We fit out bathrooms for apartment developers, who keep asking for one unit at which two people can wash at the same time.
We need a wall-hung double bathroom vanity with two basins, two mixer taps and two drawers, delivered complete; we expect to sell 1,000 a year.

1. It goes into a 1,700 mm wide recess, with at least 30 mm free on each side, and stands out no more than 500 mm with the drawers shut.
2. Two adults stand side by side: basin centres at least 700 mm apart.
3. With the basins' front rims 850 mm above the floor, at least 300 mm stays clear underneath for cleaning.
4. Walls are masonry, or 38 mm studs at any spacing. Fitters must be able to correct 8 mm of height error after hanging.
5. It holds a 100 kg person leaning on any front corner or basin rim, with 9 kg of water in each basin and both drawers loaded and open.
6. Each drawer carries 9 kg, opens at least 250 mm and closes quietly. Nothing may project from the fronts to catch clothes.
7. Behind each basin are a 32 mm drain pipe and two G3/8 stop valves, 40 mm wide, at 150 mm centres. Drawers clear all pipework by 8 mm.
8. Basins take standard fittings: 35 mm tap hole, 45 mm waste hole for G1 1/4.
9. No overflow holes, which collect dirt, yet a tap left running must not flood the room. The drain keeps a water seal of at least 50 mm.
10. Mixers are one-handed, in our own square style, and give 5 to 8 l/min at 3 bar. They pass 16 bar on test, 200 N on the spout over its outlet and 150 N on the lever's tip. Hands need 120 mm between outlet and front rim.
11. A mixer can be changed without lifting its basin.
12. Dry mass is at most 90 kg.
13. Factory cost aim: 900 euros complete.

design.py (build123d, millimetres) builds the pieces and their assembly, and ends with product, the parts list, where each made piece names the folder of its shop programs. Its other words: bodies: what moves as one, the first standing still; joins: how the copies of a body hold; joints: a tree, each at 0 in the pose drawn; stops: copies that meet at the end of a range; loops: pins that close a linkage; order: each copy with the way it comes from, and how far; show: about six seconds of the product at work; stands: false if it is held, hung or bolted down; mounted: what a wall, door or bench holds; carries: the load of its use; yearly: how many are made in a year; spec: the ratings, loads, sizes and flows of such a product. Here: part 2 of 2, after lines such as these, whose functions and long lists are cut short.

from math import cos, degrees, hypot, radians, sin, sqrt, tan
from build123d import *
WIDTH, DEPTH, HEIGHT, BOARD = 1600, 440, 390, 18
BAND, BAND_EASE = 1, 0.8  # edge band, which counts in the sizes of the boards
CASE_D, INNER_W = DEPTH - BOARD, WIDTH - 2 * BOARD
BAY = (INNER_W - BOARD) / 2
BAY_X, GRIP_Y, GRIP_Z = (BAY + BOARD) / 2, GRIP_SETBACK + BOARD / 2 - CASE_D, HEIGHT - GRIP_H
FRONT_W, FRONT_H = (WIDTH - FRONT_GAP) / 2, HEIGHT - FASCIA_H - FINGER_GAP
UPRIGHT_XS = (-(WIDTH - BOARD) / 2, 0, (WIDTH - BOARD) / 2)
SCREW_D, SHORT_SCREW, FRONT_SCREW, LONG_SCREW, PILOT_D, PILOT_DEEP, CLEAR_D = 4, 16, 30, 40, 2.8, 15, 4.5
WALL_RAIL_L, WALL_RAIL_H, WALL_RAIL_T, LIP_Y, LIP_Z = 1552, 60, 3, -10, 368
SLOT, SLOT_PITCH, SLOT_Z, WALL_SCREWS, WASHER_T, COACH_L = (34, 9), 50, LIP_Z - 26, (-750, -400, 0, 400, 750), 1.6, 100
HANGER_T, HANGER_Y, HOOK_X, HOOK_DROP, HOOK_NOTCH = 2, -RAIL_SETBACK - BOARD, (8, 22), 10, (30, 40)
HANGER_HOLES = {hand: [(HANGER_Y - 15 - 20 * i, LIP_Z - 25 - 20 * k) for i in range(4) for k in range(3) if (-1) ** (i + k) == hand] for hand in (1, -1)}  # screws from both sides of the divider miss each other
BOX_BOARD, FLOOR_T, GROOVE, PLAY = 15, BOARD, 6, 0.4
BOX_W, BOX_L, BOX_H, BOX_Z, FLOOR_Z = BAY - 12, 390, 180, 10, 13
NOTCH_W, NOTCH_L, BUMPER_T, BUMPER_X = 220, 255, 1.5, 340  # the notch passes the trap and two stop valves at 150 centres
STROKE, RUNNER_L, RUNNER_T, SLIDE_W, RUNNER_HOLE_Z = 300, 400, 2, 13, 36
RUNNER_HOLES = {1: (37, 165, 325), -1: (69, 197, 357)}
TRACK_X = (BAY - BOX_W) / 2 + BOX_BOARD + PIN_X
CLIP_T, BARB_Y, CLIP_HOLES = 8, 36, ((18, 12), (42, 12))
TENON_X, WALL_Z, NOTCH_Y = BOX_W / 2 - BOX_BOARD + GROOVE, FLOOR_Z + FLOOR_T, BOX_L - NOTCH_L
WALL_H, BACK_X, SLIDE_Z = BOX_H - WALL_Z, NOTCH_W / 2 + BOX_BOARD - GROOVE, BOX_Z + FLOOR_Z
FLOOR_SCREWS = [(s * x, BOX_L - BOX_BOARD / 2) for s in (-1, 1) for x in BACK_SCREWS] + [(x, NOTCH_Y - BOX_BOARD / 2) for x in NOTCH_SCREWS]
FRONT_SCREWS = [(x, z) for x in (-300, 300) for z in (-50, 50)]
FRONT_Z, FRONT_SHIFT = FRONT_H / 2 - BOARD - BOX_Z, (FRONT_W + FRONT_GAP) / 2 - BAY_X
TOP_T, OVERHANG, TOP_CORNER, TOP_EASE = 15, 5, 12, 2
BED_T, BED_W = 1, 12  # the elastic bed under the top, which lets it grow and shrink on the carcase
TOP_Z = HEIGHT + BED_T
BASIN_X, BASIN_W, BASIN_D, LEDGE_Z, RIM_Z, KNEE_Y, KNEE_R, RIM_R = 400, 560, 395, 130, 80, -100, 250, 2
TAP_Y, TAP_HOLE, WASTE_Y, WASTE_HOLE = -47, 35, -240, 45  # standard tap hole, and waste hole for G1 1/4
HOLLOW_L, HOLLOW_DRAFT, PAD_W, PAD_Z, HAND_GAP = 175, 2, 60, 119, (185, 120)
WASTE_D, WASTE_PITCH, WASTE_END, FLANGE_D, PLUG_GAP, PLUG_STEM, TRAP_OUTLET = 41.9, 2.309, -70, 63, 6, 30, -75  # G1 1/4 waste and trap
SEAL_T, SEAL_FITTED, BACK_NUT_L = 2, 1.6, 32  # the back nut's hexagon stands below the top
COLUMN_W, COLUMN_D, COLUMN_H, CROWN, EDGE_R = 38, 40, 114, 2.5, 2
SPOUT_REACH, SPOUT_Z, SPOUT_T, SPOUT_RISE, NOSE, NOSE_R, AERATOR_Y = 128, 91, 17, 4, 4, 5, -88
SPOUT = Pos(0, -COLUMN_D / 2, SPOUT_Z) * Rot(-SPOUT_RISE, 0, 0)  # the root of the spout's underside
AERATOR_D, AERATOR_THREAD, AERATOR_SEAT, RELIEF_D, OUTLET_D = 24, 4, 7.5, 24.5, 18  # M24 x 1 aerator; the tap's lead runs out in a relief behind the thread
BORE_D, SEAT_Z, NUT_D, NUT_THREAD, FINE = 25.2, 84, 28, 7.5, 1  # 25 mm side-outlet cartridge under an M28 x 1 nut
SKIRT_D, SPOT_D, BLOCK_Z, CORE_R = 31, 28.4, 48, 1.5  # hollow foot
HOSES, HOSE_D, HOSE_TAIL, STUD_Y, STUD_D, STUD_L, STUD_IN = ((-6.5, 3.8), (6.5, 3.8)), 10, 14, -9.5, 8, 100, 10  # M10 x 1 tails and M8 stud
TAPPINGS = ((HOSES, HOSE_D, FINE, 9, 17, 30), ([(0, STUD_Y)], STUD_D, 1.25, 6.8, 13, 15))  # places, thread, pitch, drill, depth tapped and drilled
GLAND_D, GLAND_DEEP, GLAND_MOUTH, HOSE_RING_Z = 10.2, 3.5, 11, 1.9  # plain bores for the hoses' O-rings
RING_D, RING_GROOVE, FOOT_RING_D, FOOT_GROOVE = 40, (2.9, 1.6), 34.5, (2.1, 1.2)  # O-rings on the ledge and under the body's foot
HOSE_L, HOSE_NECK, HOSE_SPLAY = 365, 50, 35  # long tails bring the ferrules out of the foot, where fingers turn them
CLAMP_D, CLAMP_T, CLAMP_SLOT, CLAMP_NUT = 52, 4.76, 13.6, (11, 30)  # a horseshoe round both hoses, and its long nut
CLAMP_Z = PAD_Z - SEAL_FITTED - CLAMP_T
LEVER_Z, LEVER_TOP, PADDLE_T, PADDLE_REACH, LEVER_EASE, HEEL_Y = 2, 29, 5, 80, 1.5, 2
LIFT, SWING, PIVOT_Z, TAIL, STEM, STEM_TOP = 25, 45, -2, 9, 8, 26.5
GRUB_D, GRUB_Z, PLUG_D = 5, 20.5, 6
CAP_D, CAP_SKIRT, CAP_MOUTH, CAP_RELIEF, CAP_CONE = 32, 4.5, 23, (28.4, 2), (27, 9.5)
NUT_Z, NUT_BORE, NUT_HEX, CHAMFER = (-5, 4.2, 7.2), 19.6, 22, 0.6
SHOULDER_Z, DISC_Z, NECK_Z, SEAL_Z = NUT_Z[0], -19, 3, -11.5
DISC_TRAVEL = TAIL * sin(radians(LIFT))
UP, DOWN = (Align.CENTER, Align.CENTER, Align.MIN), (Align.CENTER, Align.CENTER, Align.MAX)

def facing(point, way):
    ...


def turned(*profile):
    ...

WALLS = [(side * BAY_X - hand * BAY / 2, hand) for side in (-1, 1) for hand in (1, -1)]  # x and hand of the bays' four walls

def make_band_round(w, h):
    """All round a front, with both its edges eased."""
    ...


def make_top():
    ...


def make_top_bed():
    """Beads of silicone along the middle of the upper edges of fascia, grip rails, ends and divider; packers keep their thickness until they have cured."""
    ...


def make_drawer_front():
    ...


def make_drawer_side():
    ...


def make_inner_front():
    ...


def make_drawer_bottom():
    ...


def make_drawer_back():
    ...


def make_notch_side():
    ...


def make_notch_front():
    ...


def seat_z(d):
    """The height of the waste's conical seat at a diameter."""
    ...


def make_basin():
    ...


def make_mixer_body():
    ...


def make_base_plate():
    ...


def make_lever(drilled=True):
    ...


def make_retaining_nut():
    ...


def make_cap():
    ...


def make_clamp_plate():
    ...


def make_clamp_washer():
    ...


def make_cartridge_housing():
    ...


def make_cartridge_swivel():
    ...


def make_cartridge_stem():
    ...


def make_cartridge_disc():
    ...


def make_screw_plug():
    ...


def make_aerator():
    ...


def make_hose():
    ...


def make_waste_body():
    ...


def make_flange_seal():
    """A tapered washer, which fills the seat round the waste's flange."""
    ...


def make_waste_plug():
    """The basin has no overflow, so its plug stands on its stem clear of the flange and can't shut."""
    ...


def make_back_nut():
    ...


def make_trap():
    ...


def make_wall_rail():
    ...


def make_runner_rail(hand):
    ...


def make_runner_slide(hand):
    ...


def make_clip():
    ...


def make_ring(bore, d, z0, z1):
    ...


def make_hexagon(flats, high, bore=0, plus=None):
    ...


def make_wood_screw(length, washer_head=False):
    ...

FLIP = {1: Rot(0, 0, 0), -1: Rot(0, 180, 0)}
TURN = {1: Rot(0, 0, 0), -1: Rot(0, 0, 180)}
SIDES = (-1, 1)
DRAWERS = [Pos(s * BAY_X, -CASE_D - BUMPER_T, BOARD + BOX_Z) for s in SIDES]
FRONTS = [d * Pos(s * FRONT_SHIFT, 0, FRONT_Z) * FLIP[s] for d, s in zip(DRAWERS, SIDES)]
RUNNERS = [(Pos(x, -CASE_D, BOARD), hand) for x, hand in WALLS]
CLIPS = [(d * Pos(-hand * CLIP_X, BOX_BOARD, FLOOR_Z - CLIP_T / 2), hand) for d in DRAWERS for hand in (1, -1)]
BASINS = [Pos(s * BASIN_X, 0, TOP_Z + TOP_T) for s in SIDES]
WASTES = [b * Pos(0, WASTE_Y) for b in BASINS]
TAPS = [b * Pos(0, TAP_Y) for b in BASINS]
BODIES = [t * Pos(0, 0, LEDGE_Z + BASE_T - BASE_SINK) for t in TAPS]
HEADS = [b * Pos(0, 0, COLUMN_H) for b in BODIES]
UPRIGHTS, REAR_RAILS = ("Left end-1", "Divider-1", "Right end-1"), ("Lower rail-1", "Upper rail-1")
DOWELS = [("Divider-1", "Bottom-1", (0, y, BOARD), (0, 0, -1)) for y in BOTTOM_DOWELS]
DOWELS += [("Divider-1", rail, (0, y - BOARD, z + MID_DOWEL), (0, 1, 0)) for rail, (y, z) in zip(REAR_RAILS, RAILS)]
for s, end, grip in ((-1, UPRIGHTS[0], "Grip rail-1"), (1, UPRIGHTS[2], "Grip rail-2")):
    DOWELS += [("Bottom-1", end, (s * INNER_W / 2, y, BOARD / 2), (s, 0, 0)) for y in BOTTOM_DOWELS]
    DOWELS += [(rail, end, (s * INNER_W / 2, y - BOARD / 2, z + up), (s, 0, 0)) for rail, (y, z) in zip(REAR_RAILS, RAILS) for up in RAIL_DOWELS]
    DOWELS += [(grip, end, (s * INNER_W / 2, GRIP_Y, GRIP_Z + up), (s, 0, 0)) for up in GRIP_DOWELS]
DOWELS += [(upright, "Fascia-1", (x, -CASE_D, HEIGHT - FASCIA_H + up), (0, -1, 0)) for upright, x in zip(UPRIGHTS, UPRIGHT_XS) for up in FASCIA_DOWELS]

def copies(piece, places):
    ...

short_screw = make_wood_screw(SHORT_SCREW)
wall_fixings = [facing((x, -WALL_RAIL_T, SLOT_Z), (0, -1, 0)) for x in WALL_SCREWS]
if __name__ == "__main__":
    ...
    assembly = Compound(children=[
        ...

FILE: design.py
        *copies(short_screw, [facing((x + hand * HANGER_T, y, z), (hand, 0, 0)) for x, hand in WALLS for y, z in HANGER_HOLES[hand]]),  # Hanger screw
        Pos() * make_wall_rail(),  # Wall rail-1
        *copies(make_ring(8.4, 16, 0, WASHER_T), wall_fixings),  # Washer

        *copies(make_hexagon(13, 5.5, plus=turned((0, 0), (4, 0), (4, 8 - COACH_L), (0, -COACH_L))), [f * Pos(0, 0, WASHER_T) for f in wall_fixings]),  # Coach screw
        *copies(make_runner_rail(1), [r for r, hand in RUNNERS if hand > 0]),  # Left runner rail
        *copies(make_runner_rail(-1), [r for r, hand in RUNNERS if hand < 0]),  # Right runner rail
        *copies(make_runner_slide(1), [r * Pos(TRACK_X, 0, SLIDE_Z) for r, hand in RUNNERS if hand > 0]),  # Left runner slide
        *copies(make_runner_slide(-1), [r * Pos(-TRACK_X, 0, SLIDE_Z) for r, hand in RUNNERS if hand < 0]),  # Right runner slide
        *copies(short_screw, [r * facing((hand * RUNNER_T, y, RUNNER_HOLE_Z), (hand, 0, 0)) for r, hand in RUNNERS for y in RUNNER_HOLES[hand]]),  # Runner screw
        *copies(make_drawer_front(), FRONTS),  # Drawer front
        *copies(make_band_round(FRONT_W, FRONT_H), FRONTS),  # Front band
        *copies(make_inner_front(), DRAWERS),  # Inner front
        *copies(make_drawer_side(), [d * Pos(s * (BOX_W / 2 - BOX_BOARD), BOX_L / 2) * TURN[-s] for d in DRAWERS for s in SIDES]),  # Drawer side
        *copies(make_drawer_bottom(), [d * Pos(0, 0, FLOOR_Z) for d in DRAWERS]),  # Drawer bottom
        *copies(make_drawer_back(), [d * Pos(0, BOX_L - BOX_BOARD / 2, WALL_Z) * TURN[s] for d in DRAWERS for s in SIDES]),  # Drawer back
        *copies(make_notch_side(), [d * Pos(s * NOTCH_W / 2, BOX_L, WALL_Z + WALL_H / 2) * FLIP[s] for d in DRAWERS for s in SIDES]),  # Notch side
        *copies(make_notch_front(), [d * Pos(0, NOTCH_Y, WALL_Z) for d in DRAWERS]),  # Notch front
        *copies(make_wood_screw(LONG_SCREW), [d * facing((x, y, FLOOR_Z), (0, 0, -1)) for d in DRAWERS for x, y in FLOOR_SCREWS]),  # Bottom screw
        *copies(make_wood_screw(FRONT_SCREW, washer_head=True), [d * facing((x, BOX_BOARD, FRONT_Z + z), (0, 1, 0)) for d in DRAWERS for x, z in FRONT_SCREWS]),  # Front screw
        *copies(make_clip(), [c * FLIP[hand] for c, hand in CLIPS]),  # Release clip
        *copies(short_screw, [c * facing((hand * x, y, -CLIP_T / 2), (0, 0, -1)) for c, hand in CLIPS for x, y in CLIP_HOLES]),  # Clip screw
        *copies(Cone(3.35, 4, BUMPER_T, align=DOWN), [d * facing((s * BUMPER_X, 0, -BOX_Z - BOARD / 2), (0, -1, 0)) for d in DRAWERS for s in SIDES]),  # Bumper
        Pos(0, 0, HEIGHT) * make_top_bed(),  # Top bed-1
        *copies(Box(BAY - 2 * HOOK_NOTCH[0], BED_W, BED_T, align=UP), [Pos(s * BAY_X, HANGER_Y + BOARD / 2, HEIGHT) for s in SIDES]),  # Rail bed
        Pos(0, 0, TOP_Z) * make_top(),  # Top-1
        *copies(make_basin(), BASINS),  # Basin
        *copies(make_waste_body(), WASTES),  # Waste body
        *copies(make_waste_plug(), WASTES),  # Waste plug
        *copies(make_flange_seal(), WASTES),  # Flange seal
        *copies(make_ring(42, 62, -SEAL_T / 2, SEAL_T / 2), [w * Pos(0, 0, -SEAL_FITTED / 2) for w in WASTES]),  # Waste seal
        *copies(make_back_nut(), [w * Pos(0, 0, -SEAL_FITTED - BACK_NUT_L) for w in WASTES]),  # Back nut
        *copies(make_trap(), [w * Pos(0, 0, WASTE_END) for w in WASTES]),  # Trap
        *copies(make_base_plate(), [t * Pos(0, 0, LEDGE_Z) for t in TAPS]),  # Base plate
        *copies(Torus(RING_D / 2, 1), [t * Pos(0, 0, LEDGE_Z + RING_GROOVE[1] / 2) for t in TAPS]),  # Base ring
        *copies(Torus(FOOT_RING_D / 2, 0.75), [b * Pos(0, 0, -FOOT_GROOVE[1] / 2) for b in BODIES]),  # Foot ring
        *copies(make_mixer_body(), BODIES),  # Mixer body
        *copies(make_aerator(), [b * SPOUT * Pos(0, AERATOR_Y, AERATOR_SEAT) for b in BODIES]),  # Aerator
        *copies(make_hose(), [b * Pos(x, y, BLOCK_Z) * TURN[s] for b in BODIES for (x, y), s in zip(HOSES, SIDES)]),  # Hose
        *copies(Torus(4.5, 0.75), [b * Pos(x, y, BLOCK_Z + HOSE_RING_Z) for b in BODIES for x, y in HOSES]),  # Hose ring
        *copies(Cylinder(STUD_D / 2, STUD_L, align=DOWN), [b * Pos(0, STUD_Y, BLOCK_Z + STUD_IN) for b in BODIES]),  # Stud
        *copies(make_clamp_washer(), [t * Pos(0, 0, PAD_Z - (SEAL_T + SEAL_FITTED) / 2) for t in TAPS]),  # Clamp washer
        *copies(make_clamp_plate(), [t * Pos(0, 0, CLAMP_Z) for t in TAPS]),  # Clamp plate
        *copies(make_hexagon(*CLAMP_NUT, STUD_D, make_ring(STUD_D, 15, 0, 2)), [t * facing((0, STUD_Y, CLAMP_Z), (0, 0, -1)) for t in TAPS]),  # Clamp nut
        *copies(make_cartridge_housing(), HEADS),  # Cartridge housing
        *copies(make_cartridge_swivel(), HEADS),  # Cartridge swivel
        *copies(make_cartridge_stem(), HEADS),  # Cartridge stem
        *copies(make_cartridge_disc(), HEADS),  # Cartridge disc
        *copies(Torus(12, 0.75), [h * Pos(0, 0, SEAL_Z) for h in HEADS]),  # Cartridge ring
        *copies(make_retaining_nut(), HEADS),  # Retaining nut
        *copies(make_cap(), HEADS),  # Cap
        *copies(make_lever(), HEADS),  # Lever
        *copies(turned((0, -6), (1.9, -6), (2.5, -5.4), (2.5, 0), (1.3, 0), (1.3, -2), (0, -2)), [h * facing((0, STEM / 2 + 6, GRUB_Z), (0, 1, 0)) for h in HEADS]),  # Set screw
        *copies(make_screw_plug(), [h * facing((0, COLUMN_D / 2, GRUB_Z), (0, 1, 0)) for h in HEADS]),  # Screw plug
    ])


def named(piece, *numbers):
    return [f"{piece}-{n}" for n in numbers]


def share(piece, each, n):
    """The copies that belong to the n-th drawer, basin or hanger."""
    return named(piece, *range(each * (n - 1) + 1, each * n + 1))


def at(place, *point):
    return list((place * Pos(*point)).position)


def put(names, *moves):
    return {"put": names, "path": [list(m) for m in moves]}


def made(material, finish, *names):
    return {name: {"folder": name.lower().replace(" ", "_"), "material": material, "finish": finish} for name in names}


def thread(male, d, pitch, z0, z1, place=Pos()):
    return [{"male": male, "d": d, "pitch": pitch, "from": at(place, 0, 0, z0), "to": at(place, 0, 0, z1)}]


def bought(what, material, finish, **more):
    return {"bought": what, "material": material, "finish": finish, **more}


def dowels(board):
    return [f"Dowel-{k}" for k, (_, face, _, _) in enumerate(DOWELS, 1) if face == board]


CARTRIDGE, WASTE = "25 mm side-outlet ceramic mixer cartridge with friction hold, 16 bar", "G1 1/4 unslotted free-flow waste with lift-out dome"
RUNNER = "400 mm undermount soft-close runner, three-quarter extension, 30 kg, "
HANGER = "steel cabinet hanger, 150 kg, with screws for 10 mm of height and depth each way, "
pieces = {
    **made("plywood", "walnut", "Bottom", "Left end", "Right end", "Divider", "Lower rail", "Upper rail", "Grip rail", "Fascia", "Drawer front",
           "Inner front", "Drawer side", "Drawer bottom", "Drawer back", "Notch side", "Notch front"),
    **made("mild steel S235", "zinc steel", "Clamp plate"),
    **made("rubber EPDM", "black rubber", "Clamp washer"),
    **made("acrylic", "white plastic", "Top"),
    **made("melamine", "white plastic", "Basin"),
    **made("brass CC768S", "chrome", "Mixer body"),
    **made("zinc", "chrome", "Lever", "Base plate"),
    **made("brass C360", "brass", "Retaining nut"),
    **made("brass C360", "chrome", "Cap"),
    "Dowel": bought("fluted dowel 8 x 40", "beech", "beech"),
    "Long dowel": bought("fluted dowel 8 x 60", "beech", "beech"),
    **{name: {"bought": f"WOOD {SCREW_D}x{SHORT_SCREW}"} for name in ("Hanger screw", "Runner screw", "Clip screw")},
    "Bottom screw": {"bought": f"WOOD {SCREW_D}x{LONG_SCREW}"},
    "Front screw": bought(f"washer-head drawer front screw {SCREW_D} x {FRONT_SCREW}", "steel", "zinc steel", threads=thread(True, SCREW_D, -1.8, -2, -FRONT_SCREW)),
    **{f"{board} band": bought(f"ABS edge band {BAND} x 22, hot-melt", "ABS", "walnut") for board in ("Front", "Fascia", "End", "Divider", "Bottom", "Grip rail")},
    **{f"{place} bed": bought(f"neutral-cure silicone adhesive sealant, {run}", "silicone", "white rubber") for place, run in (("Top", "4.4 m bead"), ("Rail", "0.7 m bead"))},
    **{f"{hand} hanger": bought(HANGER + hand.lower(), "galvanised steel DX51D", "zinc steel", grams=300) for hand in ("Left", "Right")},

    "Wall rail": bought(f"heavy slotted cabinet hanging rail {WALL_RAIL_H} x {WALL_RAIL_T}, cut to {WALL_RAIL_L}", "galvanised steel DX51D", "zinc steel"),
    "Washer": {"bought": "ISO7089 M8"},
    "Coach screw": bought(f"hexagon coach screw 8 x {COACH_L}, full thread", "steel", "zinc steel", threads=thread(True, 8, -3.6, -WASHER_T - WALL_RAIL_T, -COACH_L)),
    **{f"{hand} runner {part}": bought(RUNNER + hand.lower(), "galvanised steel DX51D", "zinc steel", grams=grams) for hand in ("Left", "Right") for part, grams in (("rail", 450), ("slide", 200))},
    "Release clip": bought("release clip for undermount runners", "acetal (POM)", "grey plastic"),
    "Bumper": {"bought": f"FOOT 8x{BUMPER_T}"},
    "Waste body": bought(WASTE, "brass", "chrome", grams=220, threads=thread(True, WASTE_D, WASTE_PITCH, seat_z(WASTE_D), WASTE_END)),
    "Waste plug": bought(WASTE, "brass", "chrome", grams=70),
    "Flange seal": bought("tapered washer for a G1 1/4 basin waste", "silicone", "white rubber"),
    "Waste seal": bought("flat waste washer 42 x 62 x 2", "silicone", "white rubber"),
    "Back nut": bought("G1 1/4 long flanged back nut for countertop basins", "brass", "brass", threads=thread(False, WASTE_D, WASTE_PITCH, 0, BACK_NUT_L)),
    "Trap": bought("bottle trap G1 1/4 x 32 with washer, 60 mm seal", "PP", "white plastic", threads=thread(False, WASTE_D, WASTE_PITCH, 0, 12)),
    "Base ring": {"bought": "ORING 38x2", "material": "rubber EPDM"},
    "Foot ring": {"bought": "ORING 33x1.5", "material": "rubber EPDM"},

    "Hose ring": {"bought": "ORING 7.5x1.5", "material": "rubber EPDM"},
    "Cartridge ring": {"bought": "ORING 22.5x1.5", "material": "rubber EPDM"},
    "Aerator": bought("aerator M24 x 1 with 3 mm washer, 6 L/min", "brass", "chrome", threads=thread(True, AERATOR_D, FINE, -3, -AERATOR_SEAT)),
    "Hose": bought("EPDM tap hose in stainless braid with brass ends, long M10 x 1 tail to G3/8, 400 long, 16 bar", "rubber EPDM", "stainless steel", grams=80, flexible=True,
                   threads=thread(True, HOSE_D, FINE, HOSE_TAIL - HOSE_D, HOSE_TAIL) + thread(False, 16.66, 1.337, -5, -14, Pos(HOSE_SPLAY, 0, -HOSE_L))),
    "Stud": {"bought": f"ROD M{STUD_D}x{STUD_L}"},
    "Clamp nut": bought(f"long flanged tap nut M{STUD_D}", "brass", "brass", threads=thread(False, STUD_D, 1.25, 0, CLAMP_NUT[1])),
    **{f"Cartridge {part}": bought(CARTRIDGE, "acetal (POM)", "white plastic") for part in ("housing", "swivel")},
    "Cartridge stem": bought(CARTRIDGE, "brass", "brass"),
    "Cartridge disc": bought(CARTRIDGE, "ceramic", "white plastic"),
    "Set screw": {"bought": f"ISO4026 M{GRUB_D}x6", "material": "stainless steel 304"},
    "Screw plug": bought("barbed push-in plug for a 6 mm hole", "silicone", "grey rubber"),
}
pieces["Mixer body"]["threads"] = [
    *thread(False, NUT_D, FINE, COLUMN_H - NUT_THREAD, COLUMN_H), *thread(False, AERATOR_D, FINE, 0, AERATOR_THREAD, SPOUT * Pos(0, AERATOR_Y)),
    *[thread(False, d, pitch, 0, tapped, Pos(x, y, BLOCK_Z))[0] for points, d, pitch, _, tapped, _ in TAPPINGS for x, y in points]]
pieces["Retaining nut"]["threads"] = thread(True, NUT_D, FINE, *NUT_Z[:2])
pieces["Cap"]["threads"] = thread(False, NUT_D, FINE, 0, CAP_SKIRT)

bodies, joints, stops, loops, flows = {"cabinet": ["Bottom-1"]}, [], [], [], []
joins = [[f"Dowel-{k}", board, "glue"] for k, dowel in enumerate(DOWELS, 1) for board in dowel[:2]]
joins += [[a, b, "glue"] for a, b in sorted({dowel[:2] for dowel in DOWELS}) if b != "Fascia-1"]
joins += [[dowel, board, "glue"] for dowel in named("Long dowel", 1, 2) for board in ("Divider-1", "Grip rail-1", "Grip rail-2")]
joins += [["Lower rail-1", "Bottom-1", "glue"]]
BANDS = {"Bottom-1": "Bottom band-1", "Divider-1": "Divider band-1", "Left end-1": "End band-1", "Right end-1": "End band-2", "Fascia-1": "Fascia band-1",
         **{f"{board}-{n}": f"{band} band-{n}" for board, band in (("Grip rail", "Grip rail"), ("Drawer front", "Front")) for n in (1, 2)}}
HANGERS = [f"{hand} hanger-{n}" for n in (1, 2) for hand in ("Left", "Right")]
joins += [[band, board, "glue"] for board, band in BANDS.items()] + [[BANDS[upright], "Fascia-1", "glue"] for upright in UPRIGHTS]
joins += [[hanger, "Wall rail-1", "rests"] for hanger in HANGERS]
# Top and basins are bedded in neutral-cure silicone, and sealed to the wall with it; the basins' bed is drawn without thickness
BEDS = ["Top bed-1", *named("Rail bed", 1, 2)]
joins += [[BEDS[0], piece, "glue"] for piece in (*UPRIGHTS, "Fascia band-1", "Grip rail-1", "Grip rail-2")] + [[bed, "Upper rail-1", "glue"] for bed in BEDS[1:]]
joins += [["Top-1", piece, "glue"] for piece in (*BEDS, "Basin-1", "Basin-2")]
order = [{"group": f"banded {board}", "steps": [{"put": [board]}, put([band], (0, -30, 0))]} for board, band in BANDS.items()]
carcase = [
    {"put": ["@banded Bottom-1"]}, put(dowels("Bottom-1"), (0, 0, 50)), put(["@banded Divider-1"], (0, 0, 50)),
    put(dowels("Lower rail-1") + dowels("Upper rail-1"), (0, 60, 0)), put(list(REAR_RAILS), (0, 60, 0)), put(named("Long dowel", 1, 2), (80, 0, 0)),
    put(["@banded Grip rail-1"], (-50, 0, 0), (0, 0, 200)), put(["@banded Grip rail-2"], (50, 0, 0), (0, 0, 200)),
    put(dowels("Left end-1"), (-50, 0, 0)), put(["@banded Left end-1"], (-50, 0, 0)), put(dowels("Right end-1"), (50, 0, 0)), put(["@banded Right end-1"], (50, 0, 0)),
    put(dowels("Fascia-1"), (0, -50, 0)), put(["@banded Fascia-1"], (0, -50, 0)), put(HANGERS, (0, 0, 120)),
]
for k, (_, hand) in enumerate(WALLS, 1):
    runner = "Left" if hand > 0 else "Right"
    carcase += [put(share("Hanger screw", len(HANGER_HOLES[hand]), k), (hand * 50, 0, 0), (0, 0, 120)),
                put([f"{runner} runner {part}-{(k + 1) // 2}" for part in ("rail", "slide")], (0, -450, 0)),
                put(share("Runner screw", 3, k), (hand * 70, 0, 0), (0, -450, 0))]
order += [{"group": "carcase", "steps": carcase}, {"put": ["Wall rail-1"]}, *[put(share(name, len(WALL_SCREWS), 1), (0, -COACH_L - 20, 0)) for name in ("Washer", "Coach screw")],
          put(["@carcase"], (0, 0, HOOK_DROP + 2), (0, -150, 0)), {"put": BEDS, "in_place": "poured"}, put(["Top-1"], (0, 0, 50))]

for n, side in ((1, "left"), (2, "right")):
    def one(*names):
        return [f"{name}-{n}" for name in names]

    def two(*names):
        return [copy for name in names for copy in share(name, 2, n)]

    drawer, swing, lift, valve, plug = (f"{side} {name}" for name in ("drawer", "swing", "lift", "valve", "plug"))
    head, waste, body = HEADS[n - 1], WASTES[n - 1], BODIES[n - 1]
    front, inner, floor, notch = one("Drawer front", "Inner front", "Drawer bottom", "Notch front")
    slides = one("Left runner slide", "Right runner slide")
    bodies[drawer] = [front, BANDS[front], inner, floor, notch, *slides, *two("Drawer side", "Drawer back", "Notch side", "Release clip", "Bumper"),
                      *share("Bottom screw", 6, n), *share("Front screw", 4, n), *share("Clip screw", 4, n)]
    bodies |= {swing: one("Cartridge swivel"), lift: one("Lever", "Cartridge stem", "Set screw", "Screw plug"), valve: one("Cartridge disc"), plug: one("Waste plug")}
    joins += [[inner, floor, "glue"], [notch, floor, "glue"], [*one("Screw plug", "Lever"), "snap"]]
    for box_side, back, wall, clip, slide, bumper in zip(two("Drawer side"), two("Drawer back"), two("Notch side"), two("Release clip"), slides, two("Bumper")):
        joins += [[a, b, "glue"] for a, b in ((box_side, inner), (box_side, floor), (box_side, back), (back, wall), (wall, notch), (wall, floor), (bumper, front))] + [[clip, slide, "snap"]]
    joints += [
        {"name": drawer, "type": "slide", "on": "cabinet", "moves": drawer, "at": at(DRAWERS[n - 1], 0, 0, 0), "axis": [0, -1, 0], "range": [0, STROKE],
         "holds_by": one("Left runner slide", "Left runner rail")},  # the closing springs and dampers in the runners
        {"name": swing, "type": "hinge", "on": "cabinet", "moves": swing, "at": at(head, 0, 0, 0), "axis": [0, 0, 1], "range": [-SWING, SWING], "holds_by": one("Cartridge swivel", "Cartridge housing")},
        {"name": lift, "type": "hinge", "on": swing, "moves": lift, "at": at(head, 0, 0, PIVOT_Z), "axis": [-1, 0, 0], "range": [0, LIFT], "holds_by": one("Cartridge stem", "Cartridge swivel")},
        {"name": valve, "type": "slide", "on": swing, "moves": valve, "at": at(head, 0, 0, DISC_Z), "axis": [0, -1, 0], "range": [0, DISC_TRAVEL]},
        {"name": plug, "type": "slide", "on": "cabinet", "moves": plug, "at": at(waste, 0, 0, 0), "axis": [0, 0, 1], "range": [0, PLUG_STEM], "comes_out": True},  # for cleaning
    ]
    loops += [{"between": [valve, lift], "type": "slot", "along": [0, 0, 1], "at": at(head, 0, 0, PIVOT_Z - TAIL), "axis": [1, 0, 0]}]
    stops += [{"joint": drawer, "at": 0, "between": [two("Bumper")[0], "Bottom band-1"]}, {"joint": drawer, "at": STROKE, "between": one("Left runner slide", "Left runner rail")},
              {"joint": plug, "at": 0, "between": one("Waste plug", "Waste body")}]
    for joint, ends, pair in ((swing, (-SWING, SWING), ("Cartridge swivel", "Cartridge housing")), (lift, (0, LIFT), ("Cartridge stem", "Cartridge swivel"))):
        stops += [{"joint": joint, "at": end, "between": one(*pair)} for end in ends]
    flows += [{"of": "water", "bar": 3, "in": at(body, x, y, BLOCK_Z + 4), "out": at(body * SPOUT, 0, AERATOR_Y, 0), "open": {lift: LIFT}, "shut": {lift: 0}, "bore": 2} for x, y in HOSES]
    flows += [{"of": "water", "bar": 0.01, "in": at(waste, 0, 12, 0), "out": at(waste, 0, -WASTE_Y - 10, WASTE_END + TRAP_OUTLET), "open": {plug: 0}, "bore": 8}]
    # The hoses are fitted on the bench and drawn as they hang; they bend to pass the tap hole one after the other; the trap is held by a union nut, drawn as part of it
    order += [
        {"group": f"{side} mixer", "steps": [
            {"put": one("Mixer body")},
            {"group": f"{side} cartridge", "steps": [{"put": one("Cartridge housing", "Cartridge swivel", "Cartridge stem", "Cartridge disc")}, put(one("Cartridge ring"), (0, 0, 50))]},
            put([f"@{side} cartridge"], (0, 0, 50)), put(one("Retaining nut"), (0, 0, 50)), put(one("Cap"), (0, 0, 50)), put(one("Lever"), (0, 0, 50)),
            put(one("Set screw"), (0, 30, 0)), put(one("Screw plug"), (0, 30, 0)), put(one("Aerator"), at(Rot(-SPOUT_RISE, 0, 0), 0, 0, -110)), put(one("Stud"), (0, 0, -100)),
            *[step for hose, ring in zip(two("Hose"), two("Hose ring"))
              for step in ({"group": f"sealed {hose}", "steps": [{"put": [hose]}, put([ring], (0, 0, 30))]}, put([f"@sealed {hose}"], (0, 0, -120)))]]},
        {"group": f"{side} basin", "steps": [
            {"put": one("Basin")}, put(one("Base ring"), (0, 0, 30)), put(one("Base plate"), (0, 0, 30)), put(one("Foot ring"), (0, 0, 30)), put([f"@{side} mixer"], (0, 0, HOSE_L)),
            put(one("Clamp washer"), (0, 0, -125), (0, -60, 0)), put(one("Clamp plate"), (0, 0, -125), (0, -60, 0)), put(one("Clamp nut"), (0, 0, -140)),
            put(one("Flange seal"), (0, 0, 150)), put(one("Waste body", "Waste plug"), (0, 0, 220)), put(one("Waste seal"), (0, 0, -90)), put(one("Back nut"), (0, 0, -90))]},
        put([f"@{side} basin"], (0, 0, 220)), put(one("Trap"), (0, 0, -105), (0, -500, 0)),
        {"group": f"{side} box", "steps": [
            {"put": [floor]}, put([inner], (0, -30, 0)), put([notch], (0, 0, 200)), put(two("Notch side"), (0, 0, 200)), put(two("Drawer back"), (0, 0, 200)),
            put(two("Drawer side")[:1], (-30, 0, 0)), put(two("Drawer side")[1:], (30, 0, 0)), put(share("Bottom screw", 6, n), (0, 0, -50)),
            put(two("Release clip"), (0, 0, -30)), put(share("Clip screw", 4, n), (0, 0, -30)),
            put([f"@banded {front}"], (0, -30, 0)), put(share("Front screw", 4, n), (0, 50, 0), (0, 0, 250)), put(two("Bumper"), (0, 10, 0), (0, 0, -30))]},
        put([f"@{side} box"], (0, -450, 0)),
    ]

product = {
    "name": "Wall-hung double vanity", "yearly": 1000, "pieces": pieces, "bodies": bodies, "joins": joins, "joints": joints, "loops": loops, "stops": stops, "order": order,
    "stands": False, "mounted": ["Wall rail-1", *share("Coach screw", len(WALL_SCREWS), 1)],  # the lower rail only presses on the wall
    "carries": [{"on": ["Top-1"], "newtons": 1000}] + [{"on": [f"{name}-{n}"], "newtons": 90} for name in ("Basin", "Drawer bottom") for n in (1, 2)],
    "show": [{"move": {"left drawer": STROKE, "right lift": LIFT}, "seconds": 1.5}, {"move": {"right swing": SWING, "left lift": LIFT}, "seconds": 1},
             {"move": {"left drawer": 0, "right drawer": STROKE, "left swing": -SWING}, "seconds": 1.5}, {"move": {"left swing": 0, "right swing": 0}, "seconds": 0.7},
             {"move": {"right drawer": 0, "left lift": 0, "right lift": 0}, "seconds": 1.3}],
    "spec": {"size": [WIDTH + 2 * OVERHANG, None, None], "grams": 75000, "flows": flows, "mates": [["Mixer body-1", "M24x1"], ["Waste body-1", "G1 1/4"], ["Hose-1", "G3/8"]],
             "work": [{"drive": f"{side} lift", "by": "finger", "out": f"{side} valve", "travel": DISC_TRAVEL, "newtons": 60} for side in ("left", "right")],
             "loads": [{"in": f"Mixer body-{n}", "bar": 16} for n in (1, 2)] + [
                 {"on": "Mixer body-1", "newtons": 200, "way": [0, 0, -1], "at": at(BODIES[0] * SPOUT, 0, AERATOR_Y, SPOUT_T)},
                 {"on": "Lever-1", "newtons": 150, "way": [0, 0, -1], "at": at(HEADS[0], 0, 2 * NOSE - PADDLE_REACH, LEVER_TOP)},
                 {"on": "Top-1", "newtons": 1000, "way": [0, 0, -1], "at": [UPRIGHT_XS[2], -CASE_D, TOP_Z + TOP_T]}]},
}
